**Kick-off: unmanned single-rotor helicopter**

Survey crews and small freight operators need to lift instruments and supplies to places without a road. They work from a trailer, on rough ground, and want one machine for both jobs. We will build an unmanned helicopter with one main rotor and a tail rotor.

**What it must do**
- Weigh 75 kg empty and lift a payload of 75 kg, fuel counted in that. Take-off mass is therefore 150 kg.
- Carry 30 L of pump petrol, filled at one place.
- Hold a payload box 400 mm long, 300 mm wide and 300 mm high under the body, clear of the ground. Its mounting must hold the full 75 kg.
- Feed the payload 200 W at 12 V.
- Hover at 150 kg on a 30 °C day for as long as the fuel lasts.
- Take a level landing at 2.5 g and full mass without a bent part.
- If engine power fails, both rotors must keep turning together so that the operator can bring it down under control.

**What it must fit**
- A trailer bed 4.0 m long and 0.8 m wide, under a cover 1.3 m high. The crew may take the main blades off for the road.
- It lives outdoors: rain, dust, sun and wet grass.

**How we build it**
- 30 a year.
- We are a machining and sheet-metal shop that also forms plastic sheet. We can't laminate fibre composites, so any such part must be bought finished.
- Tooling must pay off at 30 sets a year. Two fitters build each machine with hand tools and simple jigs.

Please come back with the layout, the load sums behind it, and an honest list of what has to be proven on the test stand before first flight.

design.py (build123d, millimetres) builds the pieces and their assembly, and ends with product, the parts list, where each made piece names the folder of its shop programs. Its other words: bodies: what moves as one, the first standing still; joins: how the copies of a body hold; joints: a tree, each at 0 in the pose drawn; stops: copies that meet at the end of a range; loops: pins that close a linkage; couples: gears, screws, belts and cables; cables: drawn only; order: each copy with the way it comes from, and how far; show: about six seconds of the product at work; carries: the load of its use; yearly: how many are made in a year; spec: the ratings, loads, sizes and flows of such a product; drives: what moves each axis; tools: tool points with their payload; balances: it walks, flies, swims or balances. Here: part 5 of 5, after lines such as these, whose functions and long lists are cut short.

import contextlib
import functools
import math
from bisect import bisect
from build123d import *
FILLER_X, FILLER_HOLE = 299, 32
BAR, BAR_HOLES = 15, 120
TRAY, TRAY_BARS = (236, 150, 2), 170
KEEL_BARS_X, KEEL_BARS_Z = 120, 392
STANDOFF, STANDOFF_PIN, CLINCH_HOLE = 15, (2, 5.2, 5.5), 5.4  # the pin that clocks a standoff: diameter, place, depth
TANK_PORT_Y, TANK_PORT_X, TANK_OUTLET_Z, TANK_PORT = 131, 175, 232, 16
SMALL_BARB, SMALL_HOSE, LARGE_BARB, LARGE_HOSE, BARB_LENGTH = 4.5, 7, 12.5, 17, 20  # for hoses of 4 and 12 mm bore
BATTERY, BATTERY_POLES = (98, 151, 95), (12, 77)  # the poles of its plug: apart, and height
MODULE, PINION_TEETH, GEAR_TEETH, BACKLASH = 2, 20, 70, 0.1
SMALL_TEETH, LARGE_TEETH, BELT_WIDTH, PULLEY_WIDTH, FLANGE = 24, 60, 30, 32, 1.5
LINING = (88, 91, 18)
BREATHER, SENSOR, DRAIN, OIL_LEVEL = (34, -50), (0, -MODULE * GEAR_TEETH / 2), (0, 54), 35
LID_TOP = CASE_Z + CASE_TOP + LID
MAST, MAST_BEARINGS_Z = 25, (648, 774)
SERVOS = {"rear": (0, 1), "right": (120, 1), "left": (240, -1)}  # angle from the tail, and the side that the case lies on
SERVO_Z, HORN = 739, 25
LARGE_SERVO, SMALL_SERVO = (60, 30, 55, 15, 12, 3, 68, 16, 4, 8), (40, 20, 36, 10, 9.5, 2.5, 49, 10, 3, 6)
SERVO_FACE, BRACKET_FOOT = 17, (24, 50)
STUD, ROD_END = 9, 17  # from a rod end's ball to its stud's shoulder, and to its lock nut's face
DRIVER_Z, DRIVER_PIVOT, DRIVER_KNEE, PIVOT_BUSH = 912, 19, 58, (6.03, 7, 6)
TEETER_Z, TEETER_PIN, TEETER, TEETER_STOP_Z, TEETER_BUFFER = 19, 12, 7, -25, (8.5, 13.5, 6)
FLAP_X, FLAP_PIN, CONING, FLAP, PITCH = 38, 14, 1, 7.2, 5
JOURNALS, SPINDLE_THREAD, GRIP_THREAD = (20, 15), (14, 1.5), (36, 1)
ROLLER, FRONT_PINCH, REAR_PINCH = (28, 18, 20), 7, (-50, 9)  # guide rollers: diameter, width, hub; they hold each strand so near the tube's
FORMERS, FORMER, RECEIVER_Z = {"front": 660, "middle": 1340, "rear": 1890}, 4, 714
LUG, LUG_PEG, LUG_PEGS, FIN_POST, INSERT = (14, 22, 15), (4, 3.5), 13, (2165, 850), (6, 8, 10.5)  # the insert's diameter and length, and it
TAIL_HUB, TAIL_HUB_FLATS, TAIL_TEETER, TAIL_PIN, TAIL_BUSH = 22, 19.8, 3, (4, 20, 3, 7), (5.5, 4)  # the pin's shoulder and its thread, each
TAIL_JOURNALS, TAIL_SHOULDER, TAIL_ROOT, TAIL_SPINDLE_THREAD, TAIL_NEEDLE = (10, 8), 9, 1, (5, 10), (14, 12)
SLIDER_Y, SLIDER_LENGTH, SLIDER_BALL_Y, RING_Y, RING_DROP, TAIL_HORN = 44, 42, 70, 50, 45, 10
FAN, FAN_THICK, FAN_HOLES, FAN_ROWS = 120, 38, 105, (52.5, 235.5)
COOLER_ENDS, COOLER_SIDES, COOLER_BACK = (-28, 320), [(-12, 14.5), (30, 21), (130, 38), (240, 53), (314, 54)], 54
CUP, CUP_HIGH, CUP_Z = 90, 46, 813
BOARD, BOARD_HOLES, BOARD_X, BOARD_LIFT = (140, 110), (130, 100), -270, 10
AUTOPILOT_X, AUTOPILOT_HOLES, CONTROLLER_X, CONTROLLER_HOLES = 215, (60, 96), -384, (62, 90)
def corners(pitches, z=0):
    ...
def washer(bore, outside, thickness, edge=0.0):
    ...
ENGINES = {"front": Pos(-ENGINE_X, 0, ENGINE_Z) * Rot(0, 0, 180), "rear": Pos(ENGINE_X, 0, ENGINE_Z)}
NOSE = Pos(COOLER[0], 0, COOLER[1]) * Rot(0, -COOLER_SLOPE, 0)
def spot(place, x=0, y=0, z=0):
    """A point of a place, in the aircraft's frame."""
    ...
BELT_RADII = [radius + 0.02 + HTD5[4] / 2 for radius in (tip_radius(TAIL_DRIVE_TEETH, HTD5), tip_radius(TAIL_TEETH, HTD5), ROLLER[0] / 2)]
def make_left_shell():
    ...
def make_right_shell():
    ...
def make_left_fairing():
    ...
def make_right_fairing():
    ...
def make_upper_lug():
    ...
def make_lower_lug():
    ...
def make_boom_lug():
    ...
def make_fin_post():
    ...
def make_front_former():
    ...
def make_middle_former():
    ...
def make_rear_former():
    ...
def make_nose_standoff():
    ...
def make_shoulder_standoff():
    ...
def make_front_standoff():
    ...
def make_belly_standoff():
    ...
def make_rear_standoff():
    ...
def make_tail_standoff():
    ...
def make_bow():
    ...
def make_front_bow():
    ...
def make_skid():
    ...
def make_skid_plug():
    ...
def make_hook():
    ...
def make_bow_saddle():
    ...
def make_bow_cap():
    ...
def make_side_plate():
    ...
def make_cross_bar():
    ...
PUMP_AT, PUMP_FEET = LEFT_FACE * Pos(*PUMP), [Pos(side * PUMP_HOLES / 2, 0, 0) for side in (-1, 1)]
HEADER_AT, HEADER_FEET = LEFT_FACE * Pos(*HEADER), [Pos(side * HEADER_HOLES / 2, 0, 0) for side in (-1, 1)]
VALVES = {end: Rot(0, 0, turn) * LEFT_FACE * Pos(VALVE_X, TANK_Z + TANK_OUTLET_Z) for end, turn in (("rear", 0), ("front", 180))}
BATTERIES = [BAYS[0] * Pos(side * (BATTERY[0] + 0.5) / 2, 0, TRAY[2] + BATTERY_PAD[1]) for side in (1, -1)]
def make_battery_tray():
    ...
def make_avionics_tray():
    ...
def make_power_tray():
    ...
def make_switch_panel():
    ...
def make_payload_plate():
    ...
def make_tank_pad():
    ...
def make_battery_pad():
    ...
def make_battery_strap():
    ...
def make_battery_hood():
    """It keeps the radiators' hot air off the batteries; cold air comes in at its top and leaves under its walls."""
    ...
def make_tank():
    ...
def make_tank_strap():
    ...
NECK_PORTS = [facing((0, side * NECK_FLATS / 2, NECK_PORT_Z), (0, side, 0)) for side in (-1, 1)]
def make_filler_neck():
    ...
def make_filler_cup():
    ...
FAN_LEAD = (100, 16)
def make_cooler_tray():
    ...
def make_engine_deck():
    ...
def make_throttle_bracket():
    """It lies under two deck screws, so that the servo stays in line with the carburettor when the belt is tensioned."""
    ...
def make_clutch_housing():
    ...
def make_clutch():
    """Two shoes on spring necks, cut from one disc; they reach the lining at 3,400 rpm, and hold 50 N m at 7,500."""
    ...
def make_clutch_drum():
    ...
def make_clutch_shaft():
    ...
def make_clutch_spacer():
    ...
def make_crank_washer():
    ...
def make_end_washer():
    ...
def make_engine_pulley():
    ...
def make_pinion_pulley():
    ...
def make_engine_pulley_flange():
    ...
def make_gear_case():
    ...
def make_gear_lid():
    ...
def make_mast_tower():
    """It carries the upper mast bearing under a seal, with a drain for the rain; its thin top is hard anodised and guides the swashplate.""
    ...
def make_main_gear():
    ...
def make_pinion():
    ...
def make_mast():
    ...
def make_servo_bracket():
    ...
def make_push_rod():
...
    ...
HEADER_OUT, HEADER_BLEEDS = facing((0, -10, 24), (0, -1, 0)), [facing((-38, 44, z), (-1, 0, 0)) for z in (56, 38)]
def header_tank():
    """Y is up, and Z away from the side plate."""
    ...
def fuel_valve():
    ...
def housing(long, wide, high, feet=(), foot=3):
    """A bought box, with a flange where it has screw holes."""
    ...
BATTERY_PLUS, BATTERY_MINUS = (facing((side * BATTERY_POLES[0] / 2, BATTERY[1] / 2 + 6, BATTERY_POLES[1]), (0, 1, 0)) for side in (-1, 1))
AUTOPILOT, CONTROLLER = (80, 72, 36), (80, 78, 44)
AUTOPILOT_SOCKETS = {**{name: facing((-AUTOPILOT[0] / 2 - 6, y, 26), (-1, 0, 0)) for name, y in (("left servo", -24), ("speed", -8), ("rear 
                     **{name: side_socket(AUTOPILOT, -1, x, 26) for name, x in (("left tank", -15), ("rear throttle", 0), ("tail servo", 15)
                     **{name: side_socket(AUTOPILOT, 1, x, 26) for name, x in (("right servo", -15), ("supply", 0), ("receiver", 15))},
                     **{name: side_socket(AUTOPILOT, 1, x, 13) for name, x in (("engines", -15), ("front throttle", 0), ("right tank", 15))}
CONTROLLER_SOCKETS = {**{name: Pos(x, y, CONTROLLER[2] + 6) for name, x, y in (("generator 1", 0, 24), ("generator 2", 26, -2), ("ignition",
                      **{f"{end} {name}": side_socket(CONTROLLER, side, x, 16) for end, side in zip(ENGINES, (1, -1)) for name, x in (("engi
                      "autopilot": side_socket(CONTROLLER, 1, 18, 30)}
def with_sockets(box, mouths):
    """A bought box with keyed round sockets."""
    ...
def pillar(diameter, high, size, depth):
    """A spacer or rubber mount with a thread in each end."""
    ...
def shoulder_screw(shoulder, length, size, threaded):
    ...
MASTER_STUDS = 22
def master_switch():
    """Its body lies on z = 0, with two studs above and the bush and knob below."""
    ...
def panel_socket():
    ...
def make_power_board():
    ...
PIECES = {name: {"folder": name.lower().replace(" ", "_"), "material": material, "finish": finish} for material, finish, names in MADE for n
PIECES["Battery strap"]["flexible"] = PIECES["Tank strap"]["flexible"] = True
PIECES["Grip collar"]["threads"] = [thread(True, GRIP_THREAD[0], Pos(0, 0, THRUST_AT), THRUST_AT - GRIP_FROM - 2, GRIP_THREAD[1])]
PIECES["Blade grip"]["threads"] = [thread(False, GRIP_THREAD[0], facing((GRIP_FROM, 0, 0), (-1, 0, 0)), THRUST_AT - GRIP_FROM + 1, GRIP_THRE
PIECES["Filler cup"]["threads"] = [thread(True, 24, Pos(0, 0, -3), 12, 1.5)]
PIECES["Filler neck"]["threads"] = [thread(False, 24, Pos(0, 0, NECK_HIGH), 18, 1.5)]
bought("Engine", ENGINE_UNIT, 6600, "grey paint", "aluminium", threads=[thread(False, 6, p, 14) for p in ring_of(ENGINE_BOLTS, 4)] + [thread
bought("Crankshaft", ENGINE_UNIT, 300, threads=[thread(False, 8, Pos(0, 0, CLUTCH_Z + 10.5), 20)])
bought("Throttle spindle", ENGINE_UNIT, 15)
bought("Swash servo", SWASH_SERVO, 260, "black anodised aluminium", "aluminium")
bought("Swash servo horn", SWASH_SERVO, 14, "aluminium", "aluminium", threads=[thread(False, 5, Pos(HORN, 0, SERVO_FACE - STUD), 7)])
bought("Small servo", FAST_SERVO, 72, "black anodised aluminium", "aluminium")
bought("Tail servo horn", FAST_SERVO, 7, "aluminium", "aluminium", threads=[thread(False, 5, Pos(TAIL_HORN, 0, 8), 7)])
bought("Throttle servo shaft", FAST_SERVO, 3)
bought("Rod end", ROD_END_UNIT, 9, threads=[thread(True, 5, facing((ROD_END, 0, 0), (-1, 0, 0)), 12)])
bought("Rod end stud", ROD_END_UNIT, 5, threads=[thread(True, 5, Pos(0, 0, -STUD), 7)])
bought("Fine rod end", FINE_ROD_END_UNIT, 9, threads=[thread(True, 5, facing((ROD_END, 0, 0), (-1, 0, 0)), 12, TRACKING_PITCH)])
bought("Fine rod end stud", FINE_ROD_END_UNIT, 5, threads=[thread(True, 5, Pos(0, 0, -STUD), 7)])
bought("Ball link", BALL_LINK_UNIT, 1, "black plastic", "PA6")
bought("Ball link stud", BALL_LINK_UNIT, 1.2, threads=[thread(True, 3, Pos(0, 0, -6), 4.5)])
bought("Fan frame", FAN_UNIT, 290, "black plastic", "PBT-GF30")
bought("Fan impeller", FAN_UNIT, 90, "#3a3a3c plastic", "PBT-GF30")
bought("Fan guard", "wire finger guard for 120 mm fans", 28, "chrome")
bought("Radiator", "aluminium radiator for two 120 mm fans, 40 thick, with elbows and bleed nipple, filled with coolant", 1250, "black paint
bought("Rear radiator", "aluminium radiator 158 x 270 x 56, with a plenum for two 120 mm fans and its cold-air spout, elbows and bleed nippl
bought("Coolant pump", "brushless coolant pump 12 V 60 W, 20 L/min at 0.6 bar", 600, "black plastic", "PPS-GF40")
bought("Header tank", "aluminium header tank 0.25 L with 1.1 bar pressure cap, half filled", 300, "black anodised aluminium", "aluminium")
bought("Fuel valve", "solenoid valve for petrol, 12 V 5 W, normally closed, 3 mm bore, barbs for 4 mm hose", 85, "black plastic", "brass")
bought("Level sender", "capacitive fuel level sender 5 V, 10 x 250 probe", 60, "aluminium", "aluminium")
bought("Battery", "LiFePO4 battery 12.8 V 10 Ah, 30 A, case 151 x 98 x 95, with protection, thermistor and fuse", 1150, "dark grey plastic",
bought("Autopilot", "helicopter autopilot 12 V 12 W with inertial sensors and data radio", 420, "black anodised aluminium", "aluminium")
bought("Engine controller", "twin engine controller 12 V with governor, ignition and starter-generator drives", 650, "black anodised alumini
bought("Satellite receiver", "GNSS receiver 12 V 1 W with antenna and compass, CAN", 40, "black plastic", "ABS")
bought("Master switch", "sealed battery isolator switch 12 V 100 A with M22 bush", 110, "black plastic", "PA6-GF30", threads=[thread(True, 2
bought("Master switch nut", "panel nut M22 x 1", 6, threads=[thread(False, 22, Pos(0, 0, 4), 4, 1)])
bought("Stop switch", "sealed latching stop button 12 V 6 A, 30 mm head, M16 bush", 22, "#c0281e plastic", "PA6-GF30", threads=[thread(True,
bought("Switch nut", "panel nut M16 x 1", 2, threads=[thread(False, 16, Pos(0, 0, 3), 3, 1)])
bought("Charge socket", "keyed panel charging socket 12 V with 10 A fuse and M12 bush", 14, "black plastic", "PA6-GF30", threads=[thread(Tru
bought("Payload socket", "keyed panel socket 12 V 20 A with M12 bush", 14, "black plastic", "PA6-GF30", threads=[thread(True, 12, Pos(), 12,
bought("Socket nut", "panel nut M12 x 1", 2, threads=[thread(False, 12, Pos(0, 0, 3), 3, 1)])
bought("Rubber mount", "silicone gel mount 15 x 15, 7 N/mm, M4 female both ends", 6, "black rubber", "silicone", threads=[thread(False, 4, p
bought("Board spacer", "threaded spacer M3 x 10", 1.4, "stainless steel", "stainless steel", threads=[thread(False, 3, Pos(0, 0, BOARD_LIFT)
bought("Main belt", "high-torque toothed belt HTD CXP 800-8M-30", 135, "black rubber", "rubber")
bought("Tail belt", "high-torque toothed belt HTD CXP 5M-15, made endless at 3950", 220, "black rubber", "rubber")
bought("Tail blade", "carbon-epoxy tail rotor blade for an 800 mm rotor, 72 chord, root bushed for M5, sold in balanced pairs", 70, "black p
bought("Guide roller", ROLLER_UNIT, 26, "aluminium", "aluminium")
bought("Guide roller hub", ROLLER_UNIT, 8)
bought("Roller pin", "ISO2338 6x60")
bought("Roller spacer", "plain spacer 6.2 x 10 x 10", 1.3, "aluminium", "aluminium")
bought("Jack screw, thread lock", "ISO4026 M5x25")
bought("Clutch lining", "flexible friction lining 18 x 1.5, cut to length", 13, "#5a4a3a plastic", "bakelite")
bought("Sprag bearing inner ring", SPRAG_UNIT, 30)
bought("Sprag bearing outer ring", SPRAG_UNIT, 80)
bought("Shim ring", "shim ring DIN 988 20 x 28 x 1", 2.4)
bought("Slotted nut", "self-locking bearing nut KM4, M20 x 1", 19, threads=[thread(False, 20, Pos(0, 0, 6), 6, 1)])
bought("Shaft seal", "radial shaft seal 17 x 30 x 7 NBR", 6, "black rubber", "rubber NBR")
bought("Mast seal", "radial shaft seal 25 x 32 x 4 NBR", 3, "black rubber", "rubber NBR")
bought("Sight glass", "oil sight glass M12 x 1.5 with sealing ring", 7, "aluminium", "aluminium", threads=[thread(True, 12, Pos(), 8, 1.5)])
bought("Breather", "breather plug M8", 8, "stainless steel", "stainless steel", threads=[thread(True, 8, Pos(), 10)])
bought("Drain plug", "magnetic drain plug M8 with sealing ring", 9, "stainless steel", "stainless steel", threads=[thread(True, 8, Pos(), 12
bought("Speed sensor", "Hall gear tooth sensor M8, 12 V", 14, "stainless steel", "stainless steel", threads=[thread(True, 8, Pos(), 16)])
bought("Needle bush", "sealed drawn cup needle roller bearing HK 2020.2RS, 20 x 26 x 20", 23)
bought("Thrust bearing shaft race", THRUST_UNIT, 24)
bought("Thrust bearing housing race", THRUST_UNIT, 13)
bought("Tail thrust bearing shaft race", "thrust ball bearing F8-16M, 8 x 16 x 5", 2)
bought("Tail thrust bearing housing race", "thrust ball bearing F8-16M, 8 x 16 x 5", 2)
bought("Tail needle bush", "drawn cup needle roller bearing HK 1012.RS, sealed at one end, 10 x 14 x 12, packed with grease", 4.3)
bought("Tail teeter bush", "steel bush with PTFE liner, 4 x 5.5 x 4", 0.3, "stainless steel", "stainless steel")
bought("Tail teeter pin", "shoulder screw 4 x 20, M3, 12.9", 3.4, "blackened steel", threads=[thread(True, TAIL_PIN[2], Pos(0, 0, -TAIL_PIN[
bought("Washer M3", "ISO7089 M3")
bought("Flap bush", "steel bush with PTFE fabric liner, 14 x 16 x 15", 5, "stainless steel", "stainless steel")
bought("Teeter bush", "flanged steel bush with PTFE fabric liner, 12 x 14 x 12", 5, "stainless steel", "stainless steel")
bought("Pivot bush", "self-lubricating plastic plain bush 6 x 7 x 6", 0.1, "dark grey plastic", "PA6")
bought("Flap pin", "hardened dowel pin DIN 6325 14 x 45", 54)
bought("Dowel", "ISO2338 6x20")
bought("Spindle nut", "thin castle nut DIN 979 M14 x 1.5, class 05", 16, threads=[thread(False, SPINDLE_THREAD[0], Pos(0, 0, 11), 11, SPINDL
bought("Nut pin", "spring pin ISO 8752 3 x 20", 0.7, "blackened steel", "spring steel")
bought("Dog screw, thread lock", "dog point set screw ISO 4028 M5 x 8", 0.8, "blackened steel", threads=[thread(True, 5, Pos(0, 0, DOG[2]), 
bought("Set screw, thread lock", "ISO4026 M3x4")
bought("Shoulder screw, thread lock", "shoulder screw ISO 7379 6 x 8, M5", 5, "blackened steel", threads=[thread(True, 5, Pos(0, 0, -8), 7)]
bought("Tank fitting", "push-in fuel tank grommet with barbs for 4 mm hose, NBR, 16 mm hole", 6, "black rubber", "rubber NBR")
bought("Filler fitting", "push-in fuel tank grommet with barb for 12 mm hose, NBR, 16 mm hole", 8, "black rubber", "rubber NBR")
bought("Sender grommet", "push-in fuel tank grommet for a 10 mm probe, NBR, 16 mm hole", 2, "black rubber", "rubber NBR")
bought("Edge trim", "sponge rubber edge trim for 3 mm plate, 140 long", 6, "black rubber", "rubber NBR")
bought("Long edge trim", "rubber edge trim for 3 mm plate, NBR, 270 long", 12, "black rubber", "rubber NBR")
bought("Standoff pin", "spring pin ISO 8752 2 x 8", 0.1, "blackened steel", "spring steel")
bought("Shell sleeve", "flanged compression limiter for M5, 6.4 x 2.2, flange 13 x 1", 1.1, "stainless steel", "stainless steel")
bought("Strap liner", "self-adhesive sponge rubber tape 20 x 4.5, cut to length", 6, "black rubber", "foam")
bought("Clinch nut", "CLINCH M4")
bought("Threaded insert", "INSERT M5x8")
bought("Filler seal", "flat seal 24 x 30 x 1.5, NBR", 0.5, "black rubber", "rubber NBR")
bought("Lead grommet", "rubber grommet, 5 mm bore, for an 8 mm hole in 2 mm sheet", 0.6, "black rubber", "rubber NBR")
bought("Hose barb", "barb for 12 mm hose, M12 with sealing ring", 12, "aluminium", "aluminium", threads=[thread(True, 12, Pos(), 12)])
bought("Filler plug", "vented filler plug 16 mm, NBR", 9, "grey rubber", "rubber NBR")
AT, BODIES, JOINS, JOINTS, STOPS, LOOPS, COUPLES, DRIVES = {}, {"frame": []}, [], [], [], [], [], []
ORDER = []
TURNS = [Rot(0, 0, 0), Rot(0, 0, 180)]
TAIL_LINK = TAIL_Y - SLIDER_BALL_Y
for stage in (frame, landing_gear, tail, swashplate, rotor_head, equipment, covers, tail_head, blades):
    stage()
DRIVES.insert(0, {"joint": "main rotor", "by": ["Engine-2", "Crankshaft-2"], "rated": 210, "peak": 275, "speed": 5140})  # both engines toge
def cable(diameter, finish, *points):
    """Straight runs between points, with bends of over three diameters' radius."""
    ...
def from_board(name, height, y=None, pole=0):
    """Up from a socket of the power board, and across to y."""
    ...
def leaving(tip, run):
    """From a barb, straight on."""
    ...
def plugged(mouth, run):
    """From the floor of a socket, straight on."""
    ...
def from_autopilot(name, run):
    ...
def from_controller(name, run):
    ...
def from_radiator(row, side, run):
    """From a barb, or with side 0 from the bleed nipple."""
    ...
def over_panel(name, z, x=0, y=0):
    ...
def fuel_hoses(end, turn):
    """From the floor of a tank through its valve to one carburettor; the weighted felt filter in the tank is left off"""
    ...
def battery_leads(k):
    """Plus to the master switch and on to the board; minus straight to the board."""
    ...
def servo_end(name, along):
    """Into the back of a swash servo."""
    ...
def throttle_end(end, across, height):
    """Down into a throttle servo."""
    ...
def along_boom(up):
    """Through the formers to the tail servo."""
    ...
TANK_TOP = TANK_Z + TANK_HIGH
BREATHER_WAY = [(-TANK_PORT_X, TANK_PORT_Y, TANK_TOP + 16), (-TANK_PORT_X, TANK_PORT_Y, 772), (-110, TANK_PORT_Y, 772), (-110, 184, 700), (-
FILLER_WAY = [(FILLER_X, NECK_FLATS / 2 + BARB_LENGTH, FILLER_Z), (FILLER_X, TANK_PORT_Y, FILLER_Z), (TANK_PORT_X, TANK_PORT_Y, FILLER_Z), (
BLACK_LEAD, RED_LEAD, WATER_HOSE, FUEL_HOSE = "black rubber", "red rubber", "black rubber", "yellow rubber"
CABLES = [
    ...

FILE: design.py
    cable(LARGE_HOSE, WATER_HOSE, *leaving(ENGINES["rear"] * WATER_OUT, 84), (240, -176, 603), (165, -180, 609), (-290, -180, 609), *from_radiator(1, -1, 55)[::-1]),
    cable(LARGE_HOSE, WATER_HOSE, *from_radiator(1, 1, 18), *from_radiator(0, 1, 18)[::-1]),
    cable(LARGE_HOSE, WATER_HOSE, *from_radiator(0, -1, 26), *leaving(PUMP_AT * PUMP_IN, 20)[::-1]),
    cable(LARGE_HOSE, WATER_HOSE, *leaving(HEADER_AT * HEADER_OUT, 103), spot(PUMP_AT * PUMP_FEED)),
    cable(SMALL_HOSE, WATER_HOSE, *from_radiator(0, 0, 11), *leaving(HEADER_AT * HEADER_BLEEDS[0], 8)[::-1]),
    cable(SMALL_HOSE, WATER_HOSE, *from_radiator(1, 0, 8), *leaving(HEADER_AT * HEADER_BLEEDS[1], 8)[::-1]),
    # Fuel: from the filler to both tanks, their breathers to the open belly, and from each tank to its own engine
    *(cable(size, FUEL_HOSE, *((x, side * y, z) for x, y, z in way)) for size, way in ((LARGE_HOSE, FILLER_WAY), (SMALL_HOSE, BREATHER_WAY)) for side in (-1, 1)),
    *(hose for end, turn in zip(VALVES, TURNS) for hose in fuel_hoses(end, turn)),
    # Supply
    *battery_leads(0), *battery_leads(1),
    cable(3, RED_LEAD, over_panel("Charge socket", 12, -2), over_panel("Charge socket", 36, -2), over_panel("Master switch", 36, MASTER_STUDS / 2, -3)),
    cable(3, BLACK_LEAD, over_panel("Charge socket", 12, 2), over_panel("Charge socket", 24, 2), (-686, 8, 527), (-686, 112, 527), (-613, 116, 551), *plugged(Pos(0, 0, -3) * BATTERIES[1] * BATTERY_MINUS, 12)[::-1]),
    *(cable(7, BLACK_LEAD, *from_board(name, 766), *from_controller(name, 26.5)[::-1]) for name in ("generator 1", "generator 2")),
    cable(4, BLACK_LEAD, *from_board("ignition", 754), *from_controller("ignition", 14.5)[::-1]),
    cable(4, BLACK_LEAD, *from_board("stop switch", 730, -95), (-293, -95, 604), (-724, -95, 543), over_panel("Stop switch", 38), over_panel("Stop switch", 22)),
    cable(4, BLACK_LEAD, *from_board("pump", 730, -95), (-278, -95, 596), (-480, -95, 570), spot(PUMP_AT, 10, 29.3, 10)),
    cable(7, BLACK_LEAD, *from_board("payload", 745, -102), (-262, -102, 545), (-400, -102, 522), (-470, -102, 488), (-580, -102, 486), (-660, -104, 530), (-706, -104, 540), (-706, -55, 540),
          over_panel("Payload socket", 38), over_panel("Payload socket", 12)),
    cable(5, BLACK_LEAD, *from_board("fans", 728, 100), *(spot(NOSE, x, FAN_LEAD[0], FAN_LEAD[1] - TRAY[2]) for x in (COOLER_ENDS[1] + 28, FAN_ROWS[1] + FAN / 2))),
    *(cable(3, BLACK_LEAD, spot(NOSE, FAN_ROWS[0] + FAN / 2, y, 3), spot(NOSE, FAN_ROWS[1] - FAN / 2, y, 3)) for y in (-100, 100)),
    cable(3, BLACK_LEAD, *(spot(NOSE, FAN_ROWS[1] - FAN / 2 - x, side * 20, 3) for side in (-1, 1) for x in (14, 0)[::side])),
    cable(4, BLACK_LEAD, *from_board("avionics", 730, 108), *from_autopilot("supply", 66)[::-1]),
    cable(4, BLACK_LEAD, *from_board("rear servo", 745, 100), (40, 100, 759), *servo_end("rear", 20)),
    *(cable(4, BLACK_LEAD, *from_board(f"{name} servo", 759), *servo_end(name, 20)) for name in ("left", "right")),
    cable(3, BLACK_LEAD, *from_board("front throttle", 724, 116), *throttle_end("front", 4, 724)),
    cable(3, BLACK_LEAD, *from_board("rear throttle", 724, -116), *throttle_end("rear", -4, 706)),
    cable(3, BLACK_LEAD, *from_board("tail servo", 730, -108), (250, -108, 718), *along_boom(-1.7)),
    # From the autopilot: CAN to the engine controller and the receiver, a signal to each servo, and the sensors
    cable(4, BLACK_LEAD, *from_autopilot("engines", 52), *from_controller("autopilot", 49)[::-1]),
    cable(4, BLACK_LEAD, *from_autopilot("receiver", 20), (360, 62, 724), (600, 16, RECEIVER_Z + 6), spot(AT["Satellite receiver"][0], 12, 0, 16)),
    cable(3, BLACK_LEAD, *from_autopilot("rear servo", 29), (125, 88, 769), *servo_end("rear", 30)),
    cable(3, BLACK_LEAD, *from_autopilot("right servo", 58), (-150, 100, 738), (-150, 40, 772), *servo_end("right", 30)),
    cable(3, BLACK_LEAD, *from_autopilot("left servo", 29), (60, -100, 752), (-150, -100, 752), (-150, -40, 772), *servo_end("left", 30)),
    cable(3, BLACK_LEAD, *from_autopilot("front throttle", 62), (-340, 104, 717), *throttle_end("front", -4, 717)),
    cable(3, BLACK_LEAD, *from_autopilot("rear throttle", 40), (340, -100, 728), *throttle_end("rear", 4, 720)),
    cable(3, BLACK_LEAD, *from_autopilot("tail servo", 20), *along_boom(1.7)),
    cable(3, BLACK_LEAD, *from_autopilot("speed", 39), (100, -50, 732), (*SENSOR, 738), (*SENSOR, LID_TOP + 14)),
    *(cable(3, BLACK_LEAD, *from_autopilot(f"{name} tank", 70), (140, side * 113, 731), (100, side * 126, 724), (50, side * TANK_PORT_Y, TANK_TOP + 10), (14, side * TANK_PORT_Y, TANK_TOP + 10)) for name, side in (("left", -1), ("right", 1))),
    # From the engine controller: each engine's loom (starter-generator, ignition and crank sensor), and its fuel valve
    cable(9, BLACK_LEAD, *from_controller("front engine", 61), (-374, 108, 556), (-325, 110, 505)),
    cable(9, BLACK_LEAD, *from_controller("rear engine", 30), (-215, -75, 705), (-150, -100, 700), (346, -104, 700), (346, -108, 560), (322, -110, 505)),
    cable(3, BLACK_LEAD, *from_controller("front valve", 65), *(spot(VALVES["front"], 0, up, 22) for up in (66, 12))),
    cable(3, BLACK_LEAD, *from_controller("rear valve", 20), (-215, -65, 705), (-150, -91, 700), (290, -91, 700), (300, -92, 680), *(spot(VALVES["rear"], 0, up, 22) for up in (36, 12))),
]


def copies(name, piece):
    return [place * piece for place in AT[name]]


if __name__ == "__main__":
    assembly = Compound(children=[
        *copies("Side plate", make_side_plate()),  # Side plate
        *copies("Nose standoff", make_nose_standoff()),  # Nose standoff
        *copies("Standoff pin", washer(1.2, STANDOFF_PIN[0], 8, 0.15)),  # Standoff pin
        *copies("Screw M5x12, thread lock", cap_screw(5, 12)),  # Screw M5x12, thread lock
        *copies("Shoulder standoff", make_shoulder_standoff()),  # Shoulder standoff
        *copies("Front standoff", make_front_standoff()),  # Front standoff
        *copies("Belly standoff", make_belly_standoff()),  # Belly standoff
        *copies("Rear standoff", make_rear_standoff()),  # Rear standoff
        *copies("Tail standoff", make_tail_standoff()),  # Tail standoff
        *copies("Clinch nut", stepped(-0.9, [(CLINCH_HOLE, 0), (7.9, 2)], [(4, 2)], 0)),  # Clinch nut
        *copies("Edge trim", edge_trim(140, 8)),  # Edge trim
        *copies("Long edge trim", edge_trim(270, 2.5)),  # Long edge trim
        *copies("Gear case", make_gear_case()),  # Gear case
        *copies("Bearing 6005 inner ring", bearing_ring("6005", False)),  # Bearing 6005 inner ring
        *copies("Bearing 6005 outer ring", bearing_ring("6005", True)),  # Bearing 6005 outer ring
        *copies("Bearing 6203 inner ring", bearing_ring("6203", False)),  # Bearing 6203 inner ring
        *copies("Bearing 6203 outer ring", bearing_ring("6203", True)),  # Bearing 6203 outer ring
        *copies("Mast", make_mast()),  # Mast
        *copies("Key 8x36", parallel_key(25, 36)),  # Key 8x36
        *copies("Main gear", make_main_gear()),  # Main gear
        *copies("Pinion", make_pinion()),  # Pinion
        *copies("Shaft seal", stepped(0, [(30, 7)], [(17.04, 2), (26, 7)])),  # Shaft seal
        *copies("Dowel", stepped(0, [(6, 20)], edge=0.6)),  # Dowel
        *copies("Gear lid", make_gear_lid()),  # Gear lid
        *copies("Screw M5x20, thread lock", cap_screw(5, 20)),  # Screw M5x20, thread lock
        *copies("Mast tower", make_mast_tower()),  # Mast tower
        *copies("Mast seal", stepped(0, [(32, 4)], [(29, 2.5), (MAST, 4)])),  # Mast seal
        *copies("Breather", stepped(-10, [(8, 0), (12, 10)], [(3, 7), (0, 10)])),  # Breather
        *copies("Speed sensor", stepped(-20, [(8, 0), (12, 14)])),  # Speed sensor
        *copies("Drain plug", cap_screw(8, 12)),  # Drain plug
        *copies("Sight glass", stepped(-8, [(12, 0), (17, 6)], [(0, 5), (9, 6)])),  # Sight glass
        *copies("Key 5x25", parallel_key(15, 25)),  # Key 5x25
        *copies("Pinion pulley", make_pinion_pulley()),  # Pinion pulley
        *copies("End washer", make_end_washer()),  # End washer
        *copies("Button screw M5x12, thread lock", button_screw(5, 12)),  # Button screw M5x12, thread lock
        *copies("Engine deck", make_engine_deck()),  # Engine deck
        *copies("Engine", engine()),  # Engine
        *copies("Crankshaft", crankshaft()),  # Crankshaft
        *copies("Throttle spindle", stepped(0.05, [(6, 72)])),  # Throttle spindle
        *copies("Screw M6x20, thread lock", cap_screw(6, 20)),  # Screw M6x20, thread lock
        *copies("Clutch", make_clutch()),  # Clutch
        *copies("Crank washer", make_crank_washer()),  # Crank washer
        *copies("Button screw M8x20, thread lock", button_screw(8, 20)),  # Button screw M8x20, thread lock
        *copies("Clutch housing", make_clutch_housing()),  # Clutch housing
        *copies("Bearing 6004 inner ring", bearing_ring("6004", False)),  # Bearing 6004 inner ring
        *copies("Bearing 6004 outer ring", bearing_ring("6004", True)),  # Bearing 6004 outer ring
        *copies("Clutch spacer", make_clutch_spacer()),  # Clutch spacer
        *copies("Bearing 6304 inner ring", bearing_ring("6304", False)),  # Bearing 6304 inner ring
        *copies("Bearing 6304 outer ring", bearing_ring("6304", True)),  # Bearing 6304 outer ring
        *copies("Shim ring", washer(20, 28, 1)),  # Shim ring
        *copies("Clutch drum", make_clutch_drum()),  # Clutch drum
        *copies("Clutch lining", washer(*LINING)),  # Clutch lining
        *copies("Sprag bearing inner ring", bearing_ring("CSK20", False)),  # Sprag bearing inner ring
        *copies("Sprag bearing outer ring", bearing_ring("CSK20", True)),  # Sprag bearing outer ring
        *copies("Clutch shaft", make_clutch_shaft()),  # Clutch shaft
        *copies("Engine pulley flange", make_engine_pulley_flange()),  # Engine pulley flange
        *copies("Key 6x25", parallel_key(20, 25)),  # Key 6x25
        *copies("Engine pulley", make_engine_pulley()),  # Engine pulley
        *copies("Slotted nut", slotted_nut()),  # Slotted nut
        *copies("Screw M5x16, thread lock", cap_screw(5, 16)),  # Screw M5x16, thread lock
        *copies("Tail drive flange", make_tail_drive_flange()),  # Tail drive flange
        *copies("Key 4x14", parallel_key(12, 14)),  # Key 4x14
        *copies("Tail drive pulley", make_tail_drive_pulley()),  # Tail drive pulley
        *copies("Cross bar", make_cross_bar()),  # Cross bar
        *copies("Tube clamp", make_tube_clamp()),  # Tube clamp
        *copies("Roller bridge", make_roller_bridge()),  # Roller bridge
        *copies("Bow saddle", make_bow_saddle()),  # Bow saddle
        *copies("Screw M6x16, thread lock", cap_screw(6, 16)),  # Screw M6x16, thread lock
        *copies("Main belt", main_belt()),  # Main belt
        *copies("Small servo", servo_case(SMALL_SERVO)),  # Small servo
        *copies("Throttle servo shaft", servo_output(SMALL_SERVO)),  # Throttle servo shaft
        *copies("Throttle coupling", make_throttle_coupling()),  # Throttle coupling
        *copies("Set screw, thread lock", set_screw(3, 4)),  # Set screw, thread lock
        *copies("Throttle bracket", make_throttle_bracket()),  # Throttle bracket
        *copies("Screw M3x12, thread lock", cap_screw(3, 12)),  # Screw M3x12, thread lock
        *copies("Screw M5x25, thread lock", cap_screw(5, 25)),  # Screw M5x25, thread lock
        *copies("Skid", make_skid()),  # Skid
        *copies("Front bow", make_front_bow()),  # Front bow
        *copies("Bow", make_bow()),  # Bow
        *copies("Skid plug", make_skid_plug()),  # Skid plug
        *copies("Hook", make_hook()),  # Hook
        *copies("Screw M5x40, thread lock", cap_screw(5, 40)),  # Screw M5x40, thread lock
        *copies("Lock nut M5", lock_nut(5)),  # Lock nut M5
        *copies("Bow cap", make_bow_cap()),  # Bow cap
        *copies("Screw M6x30, thread lock", cap_screw(6, 30)),  # Screw M6x30, thread lock
        *copies("Tail tube", make_tail_tube()),  # Tail tube
        *copies("Tension ring", make_tension_ring()),  # Tension ring
        *copies("Jack screw, thread lock", set_screw(5, 25)),  # Jack screw, thread lock
        *copies("Boom deck", make_boom_deck()),  # Boom deck
        *copies("Front former", make_front_former()),  # Front former
        *copies("Middle former", make_middle_former()),  # Middle former
        *copies("Rear former", make_rear_former()),  # Rear former
        *copies("Upper lug", make_upper_lug()),  # Upper lug
        *copies("Lower lug", make_lower_lug()),  # Lower lug
        *copies("Boom lug", make_boom_lug()),  # Boom lug
        *copies("Fin post", make_fin_post()),  # Fin post
        *copies("Threaded insert", stepped(-INSERT[1], [(INSERT[0], 0)], [(5, 0)], 0)),  # Threaded insert
        *copies("Satellite receiver", housing(44, 28, 16)),  # Satellite receiver
        *copies("Tail housing", make_tail_housing()),  # Tail housing
        *copies("Tail servo horn", servo_output(SMALL_SERVO, TAIL_HORN, 8)),  # Tail servo horn
        *copies("Tail pulley", make_tail_pulley()),  # Tail pulley
        *copies("Tail pulley flange", make_tail_pulley_flange()),  # Tail pulley flange
        *copies("Tail guard", make_tail_guard()),  # Tail guard
        *copies("Button screw M4x12, thread lock", button_screw(4, 12)),  # Button screw M4x12, thread lock
        *copies("Tail shaft", make_tail_shaft()),  # Tail shaft
        *copies("Bearing 6900 inner ring", bearing_ring("6900", False)),  # Bearing 6900 inner ring
        *copies("Bearing 6900 outer ring", bearing_ring("6900", True)),  # Bearing 6900 outer ring
        *copies("Tail shaft spacer", make_tail_shaft_spacer()),  # Tail shaft spacer
        *copies("Key 3x14", parallel_key(10, 14)),  # Key 3x14
        *copies("Tail washer", make_tail_washer()),  # Tail washer
        *copies("Button screw M5x10, thread lock", button_screw(5, 10)),  # Button screw M5x10, thread lock
        *copies("Pitch slider", make_pitch_slider()),  # Pitch slider
        *copies("Pitch ring", make_pitch_ring()),  # Pitch ring
        *copies("Bearing 6803 inner ring", bearing_ring("6803", False)),  # Bearing 6803 inner ring
        *copies("Bearing 6803 outer ring", bearing_ring("6803", True)),  # Bearing 6803 outer ring
        *copies("Circlip 17", circlip(16.2, 20, 1)),  # Circlip 17
        *copies("Circlip 26", circlip(23, 27.2, 1.2)),  # Circlip 26
        *copies("Jointed link", make_jointed_link()),  # Jointed link
        *copies("Pivot bush", washer(*PIVOT_BUSH)),  # Pivot bush
        *copies("Rod end", rod_end()),  # Rod end
        *copies("Rod end stud", ball_stud(9, 4, STUD, 5, 7)),  # Rod end stud
        *copies("Shoulder screw, thread lock", shoulder_screw(6, 8, 5, 7)),  # Shoulder screw, thread lock
        *copies("Tail belt", tail_belt()),  # Tail belt
        *copies("Guide roller", stepped(-ROLLER[1] / 2, [(ROLLER[0], ROLLER[1] / 2)], [(10.6, ROLLER[1] / 2)])),  # Guide roller
        *copies("Guide roller hub", stepped(-ROLLER[2] / 2, [(10, ROLLER[2] / 2)], [(6.02, ROLLER[2] / 2)])),  # Guide roller hub
        *copies("Roller spacer", washer(6.2, 10, 10)),  # Roller spacer
        *copies("Roller pin", stepped(0, [(6, 60)], edge=0.6)),  # Roller pin
        *copies("Lower swash ring", make_lower_swash_ring()),  # Lower swash ring
        *copies("Swash ball seat", make_swash_ball_seat()),  # Swash ball seat
        *copies("Swash ball", make_swash_ball()),  # Swash ball
        *copies("Circlip 47", circlip(42.5, 49.5, 1.75)),  # Circlip 47
        *copies("Upper swash ring", make_upper_swash_ring()),  # Upper swash ring
        *copies("Bearing 6812 inner ring", bearing_ring("6812", False)),  # Bearing 6812 inner ring
        *copies("Bearing 6812 outer ring", bearing_ring("6812", True)),  # Bearing 6812 outer ring
        *copies("Circlip 78", circlip(72, 81, 2.5)),  # Circlip 78
        *copies("Circlip 60", circlip(57, 65, 2)),  # Circlip 60
        *copies("Scissor post", make_scissor_post()),  # Scissor post
        *copies("Driver arm", make_driver_arm()),  # Driver arm
        *copies("Servo bracket", make_servo_bracket()),  # Servo bracket
        *copies("Swash servo", servo_case(LARGE_SERVO)),  # Swash servo
        *copies("Swash servo horn", servo_output(LARGE_SERVO, HORN, SERVO_FACE - STUD)),  # Swash servo horn
        *copies("Screw M4x12, thread lock", cap_screw(4, 12)),  # Screw M4x12, thread lock
        *copies("Push rod", make_push_rod()),  # Push rod
        *copies("Driver collar", make_driver_collar()),  # Driver collar
        *copies("Dog screw, thread lock", dog_screw()),  # Dog screw, thread lock
        *copies("Hub block", make_hub_block()),  # Hub block
        *copies("Hub yoke", make_hub_yoke()),  # Hub yoke
        *copies("Teeter bush", stepped(-1, [(20, 0), (TEETER_PIN + 2, 11)], [(TEETER_PIN + 0.03, 11)], 0.2)),  # Teeter bush
        *copies("Teeter pin", make_teeter_pin()),  # Teeter pin
        *copies("Stop sleeve", make_stop_sleeve()),  # Stop sleeve
        *copies("Teeter buffer", make_teeter_buffer()),  # Teeter buffer
        *copies("Screw M6x60, thread lock", cap_screw(6, 60)),  # Screw M6x60, thread lock
        *copies("Spindle", make_spindle()),  # Spindle
        *copies("Flap bush", washer(FLAP_PIN + 0.05, FLAP_PIN + 2, 15, 0.3)),  # Flap bush
        *copies("Bearing NA4902 inner ring", bearing_ring("NA4902", False)),  # Bearing NA4902 inner ring
        *copies("Bearing NA4902 outer ring", bearing_ring("NA4902", True)),  # Bearing NA4902 outer ring
        *copies("Grip collar", make_grip_collar()),  # Grip collar
        *copies("Needle bush", washer(JOURNALS[0] + 0.04, 26, 20, 0.5)),  # Needle bush
        *copies("Thrust bearing housing race", washer(21, 35, 2.75, 0.3)),  # Thrust bearing housing race
        *copies("Thrust bearing shaft race", washer(20, 34.6, 7.2, 0.3)),  # Thrust bearing shaft race
        *copies("Grip spacer", make_grip_spacer()),  # Grip spacer
        *copies("Spindle washer", make_spindle_washer()),  # Spindle washer

        *copies("Spindle nut", castle_nut()),  # Spindle nut
        *copies("Nut pin", stepped(-20, [(3, 0)], [(1.8, 0)], 0.2)),  # Nut pin
        *copies("Blade grip", make_blade_grip()),  # Blade grip
        *copies("Flap pin", stepped(0, [(FLAP_PIN, 45)], edge=1)),  # Flap pin
        *copies("Pin cap", make_pin_cap()),  # Pin cap
        *copies("Button screw M3x8, thread lock", button_screw(3, 8)),  # Button screw M3x8, thread lock
        *copies("Pitch link", make_pitch_link()),  # Pitch link
        *copies("Fine rod end", rod_end()),  # Fine rod end
        *copies("Fine rod end stud", ball_stud(9, 4, STUD, 5, 7)),  # Fine rod end stud
        *copies("Pitch arm", make_pitch_arm()),  # Pitch arm
        *copies("Battery tray", make_battery_tray()),  # Battery tray
        *copies("Battery pad", make_battery_pad()),  # Battery pad
        *copies("Battery", with_sockets(housing(*BATTERY), [BATTERY_PLUS, BATTERY_MINUS])),  # Battery
        *copies("Battery strap", make_battery_strap()),  # Battery strap
        *copies("Battery hood", make_battery_hood()),  # Battery hood
        *copies("Power tray", make_power_tray()),  # Power tray
        *copies("Engine controller", with_sockets(housing(*CONTROLLER, corners(CONTROLLER_HOLES)), CONTROLLER_SOCKETS.values())),  # Engine controller
        *copies("Lock nut M4", lock_nut(4)),  # Lock nut M4
        *copies("Board spacer", washer(3, 5.5, BOARD_LIFT)),  # Board spacer
        *copies("Screw M3x6, thread lock", cap_screw(3, 6)),  # Screw M3x6, thread lock
        *copies("Power board", make_power_board()),  # Power board
        *copies("Avionics tray", make_avionics_tray()),  # Avionics tray
        *copies("Rubber mount", pillar(15, 15, 4, 6.5)),  # Rubber mount
        *copies("Button screw M4x8, thread lock", button_screw(4, 8)),  # Button screw M4x8, thread lock
        *copies("Filler neck", make_filler_neck()),  # Filler neck
        *copies("Hose barb", stepped(-12, [(12, 0), (16, 4), (LARGE_BARB, BARB_LENGTH)], [(9, BARB_LENGTH)])),  # Hose barb
        *copies("Autopilot", with_sockets(housing(*AUTOPILOT, corners(AUTOPILOT_HOLES)), AUTOPILOT_SOCKETS.values())),  # Autopilot
        *copies("Cooler tray", make_cooler_tray()),  # Cooler tray
        *copies("Lead grommet", grommet(5, 8, TRAY[2])),  # Lead grommet
        *copies("Radiator", radiator(0)),  # Radiator
        *copies("Rear radiator", radiator(1)),  # Rear radiator
        *copies("Fan frame", fan_frame()),  # Fan frame
        *copies("Fan impeller", fan_impeller()),  # Fan impeller
        *copies("Fan guard", fan_guard()),  # Fan guard
        *copies("Screw M4x50, thread lock", cap_screw(4, 50)),  # Screw M4x50, thread lock
        *copies("Coolant pump", coolant_pump()),  # Coolant pump
        *copies("Switch panel", make_switch_panel()),  # Switch panel
        *copies("Master switch", master_switch()),  # Master switch
        *copies("Master switch nut", nut(22, 27, 4)),  # Master switch nut
        *copies("Charge socket", panel_socket()),  # Charge socket
        *copies("Payload socket", panel_socket()),  # Payload socket
        *copies("Socket nut", nut(12, 15, 3)),  # Socket nut
        *copies("Stop switch", stepped(-22, [(14, -12), (16, 0), (20, 8), (30, 16)], edge=1)),  # Stop switch
        *copies("Switch nut", nut(16, 19, 3)),  # Switch nut
        *copies("Payload plate", make_payload_plate()),  # Payload plate
        *copies("Tank pad", make_tank_pad()),  # Tank pad
        *copies("Tank", make_tank()),  # Tank
        *copies("Tank fitting", stepped(-18, [(SMALL_BARB, -6), (TANK_PORT + 1, 0), (21, 3), (SMALL_BARB, 16)], [(3, 16)])),  # Tank fitting
        *copies("Filler fitting", stepped(-6, [(TANK_PORT + 1, 0), (21, 3), (LARGE_BARB, BARB_LENGTH)], [(9, BARB_LENGTH)])),  # Filler fitting
        *copies("Sender grommet", stepped(-6, [(TANK_PORT + 1, 0), (21, 3)], [(9.4, 3)])),  # Sender grommet
        *copies("Level sender", stepped(-250, [(10, 3), (28, 17)])),  # Level sender
        *copies("Tank strap", make_tank_strap()),  # Tank strap
        *copies("Strap liner", strap_liner()),  # Strap liner
        *copies("Header tank", header_tank()),  # Header tank
        *copies("Fuel valve", fuel_valve()),  # Fuel valve
        *copies("Button screw M4x10, thread lock", button_screw(4, 10)),  # Button screw M4x10, thread lock
        *copies("Left fairing", make_left_fairing()),  # Left fairing
        *copies("Right fairing", make_right_fairing()),  # Right fairing
        *copies("Left shell", make_left_shell()),  # Left shell
        *copies("Shell sleeve", shell_sleeve()),  # Shell sleeve
        *copies("Shell screw, nylon patch", button_screw(5, 12)),  # Shell screw, nylon patch
        *copies("Right shell", make_right_shell()),  # Right shell
        *copies("Filler seal", washer(24.2, 30, 1.5)),  # Filler seal
        *copies("Filler cup", make_filler_cup()),  # Filler cup
        *copies("Filler plug", stepped(-10, [(17, 0), (26, 5), (10, 16)], [(9, 0), (0, 16)])),  # Filler plug
        *copies("Tail hub", make_tail_hub()),  # Tail hub
        *copies("Tail teeter bush", washer(TAIL_PIN[0] + 0.02, *TAIL_BUSH, 0.2)),  # Tail teeter bush
        *copies("Tail grip", make_tail_grip()),  # Tail grip
        *copies("Tail needle bush", washer(TAIL_JOURNALS[0] + 0.04, *TAIL_NEEDLE, 0.4)),  # Tail needle bush
        *copies("Tail thrust bearing housing race", washer(8.3, 16, 2.55)),  # Tail thrust bearing housing race
        *copies("Tail thrust bearing shaft race", washer(8, 15.7, 2.5)),  # Tail thrust bearing shaft race
        *copies("Tail teeter pin", shoulder_screw(*TAIL_PIN)),  # Tail teeter pin
        *copies("Washer M3", washer(3.2, 7, 0.5)),  # Washer M3
        *copies("Lock nut M3", lock_nut(3)),  # Lock nut M3
        *copies("Ball link", ball_link(TAIL_LINK)),  # Ball link
        *copies("Ball link stud", ball_stud(5.5, 2.4, 6, 3, 4.5)),  # Ball link stud
        *copies("Main blade spar", make_main_blade_spar()),  # Main blade spar
        *copies("Main blade core", make_main_blade_core()),  # Main blade core
        *copies("Main blade skin", make_main_blade_skin()),  # Main blade skin
        *copies("Tip cap", make_tip_cap()),  # Tip cap
        *copies("Root strap", make_root_strap()),  # Root strap
        *copies("Root filler", make_root_filler()),  # Root filler
        *copies("Fitted bolt M6x35", cap_screw(6, 35)),  # Fitted bolt M6x35
        *copies("Lock nut M6", lock_nut(6)),  # Lock nut M6
        *copies("Fitted bolt M10x55", cap_screw(10, 55)),  # Fitted bolt M10x55
        *copies("Lock nut M10", lock_nut(10)),  # Lock nut M10
        *copies("Fitted bolt M6x52", cap_screw(6, 52)),  # Fitted bolt M6x52
        *copies("Tail blade", tail_blade()),  # Tail blade
        *copies("Tail weight", make_tail_weight()),  # Tail weight
        *copies("Fitted bolt M5x54", cap_screw(5, 54)),  # Fitted bolt M5x54
    ])


def flying(rotor, throttle, rear, right, left, tail, teeter, coning):
    servos = {f"{name} servo": angle for name, angle in zip([*SERVOS, "tail"], (rear, right, left, tail))}
    rollers = rotor * GEAR_TEETH / PINION_TEETH * LARGE_TEETH / SMALL_TEETH * BELT_RADII[0] / BELT_RADII[2]
    others = {**{f"{end} throttle": throttle for end in ENGINES}, "teeter": teeter, "tail teeter": teeter / 2, **{f"flap {k}": coning for k in (1, 2)}}
    idlers = {f"{name} {k}": angle for name, angle in (("radiator fan", 3 * rotor), ("guide roller", -round(rollers))) for k in range(1, 5)}
    return {"move": {"main rotor": rotor, **servos, **others, **idlers}, "seconds": 1.2, "steady": True}


product = {
    "name": "Unmanned single-rotor helicopter",
    "yearly": 30,
    "pieces": PIECES,
    "bodies": BODIES,
    "joins": JOINS,
    "joints": JOINTS,
    "loops": LOOPS,
    "couples": COUPLES,
    "drives": DRIVES,
    "stops": STOPS,
    "tools": [{"on": "Payload plate-1", "at": [0, 0, KEEL_BARS_Z - BAR / 2 - 5], "payload_kg": 75}],
    "carries": [{"on": ["Payload plate-1"], "newtons": 740}],
    "balances": True,
    # 12 V bus on the power board, 41 A at 13.8 V in flight: two 400 W starter-generators through the engine controller, each on its own plug and 40 A fuse (29 A at most),
    # and two fused 12.8 V 10 Ah batteries through the master switch, good for 25 minutes. The charging socket lies on the batteries' side of that switch.
    #   each servo has its own fuse and lead: swash 10 A (8 A peak), tail and throttles 3 A (2 A peak); its signal comes by a second lead from the autopilot
    #   avionics, 3 A fuse: autopilot, which feeds and reads the satellite receiver (CAN), the rotor speed sensor and both level senders, and shares the load so that the tanks empty together
    #   ignition, 5 A fuse: through the stop button to the engine controller, which feeds each engine's loom and fuel valve. The button stops both engines and shuts off the fuel;
    #   while the rotor turns, the operator does the same by radio
    #   fans, 25 A fuse: four 48 W fans in parallel.  pump, 10 A fuse: 60 W.  payload, 20 A fuse: 200 W at the socket on the switch panel
    "cables": CABLES,
    "order": ORDER,
    "show": [flying(180, 45, 0, 0, 0, 0, 0, 0.5), flying(540, 70, 15, 15, 15, 25, 0, 2.5), flying(900, 55, 24, -4, -4, -25, 4, 2), flying(1260, 55, 0, 16, -16, 0, -4, 1.5), flying(1440, 0, 0, 0, 0, 0, 0, 0)],
    "spec": {"grams": 75000, "volts": 12, "use": "outdoor", "rpm": 857,
             "flows": [{"of": "petrol", "bar": 0, "in": [FILLER_X, 0, CUP_Z - 14], "out": list(spot(AT["Filler neck"][0] * port, z=18)), "bore": 8} for port in NECK_PORTS]},
}
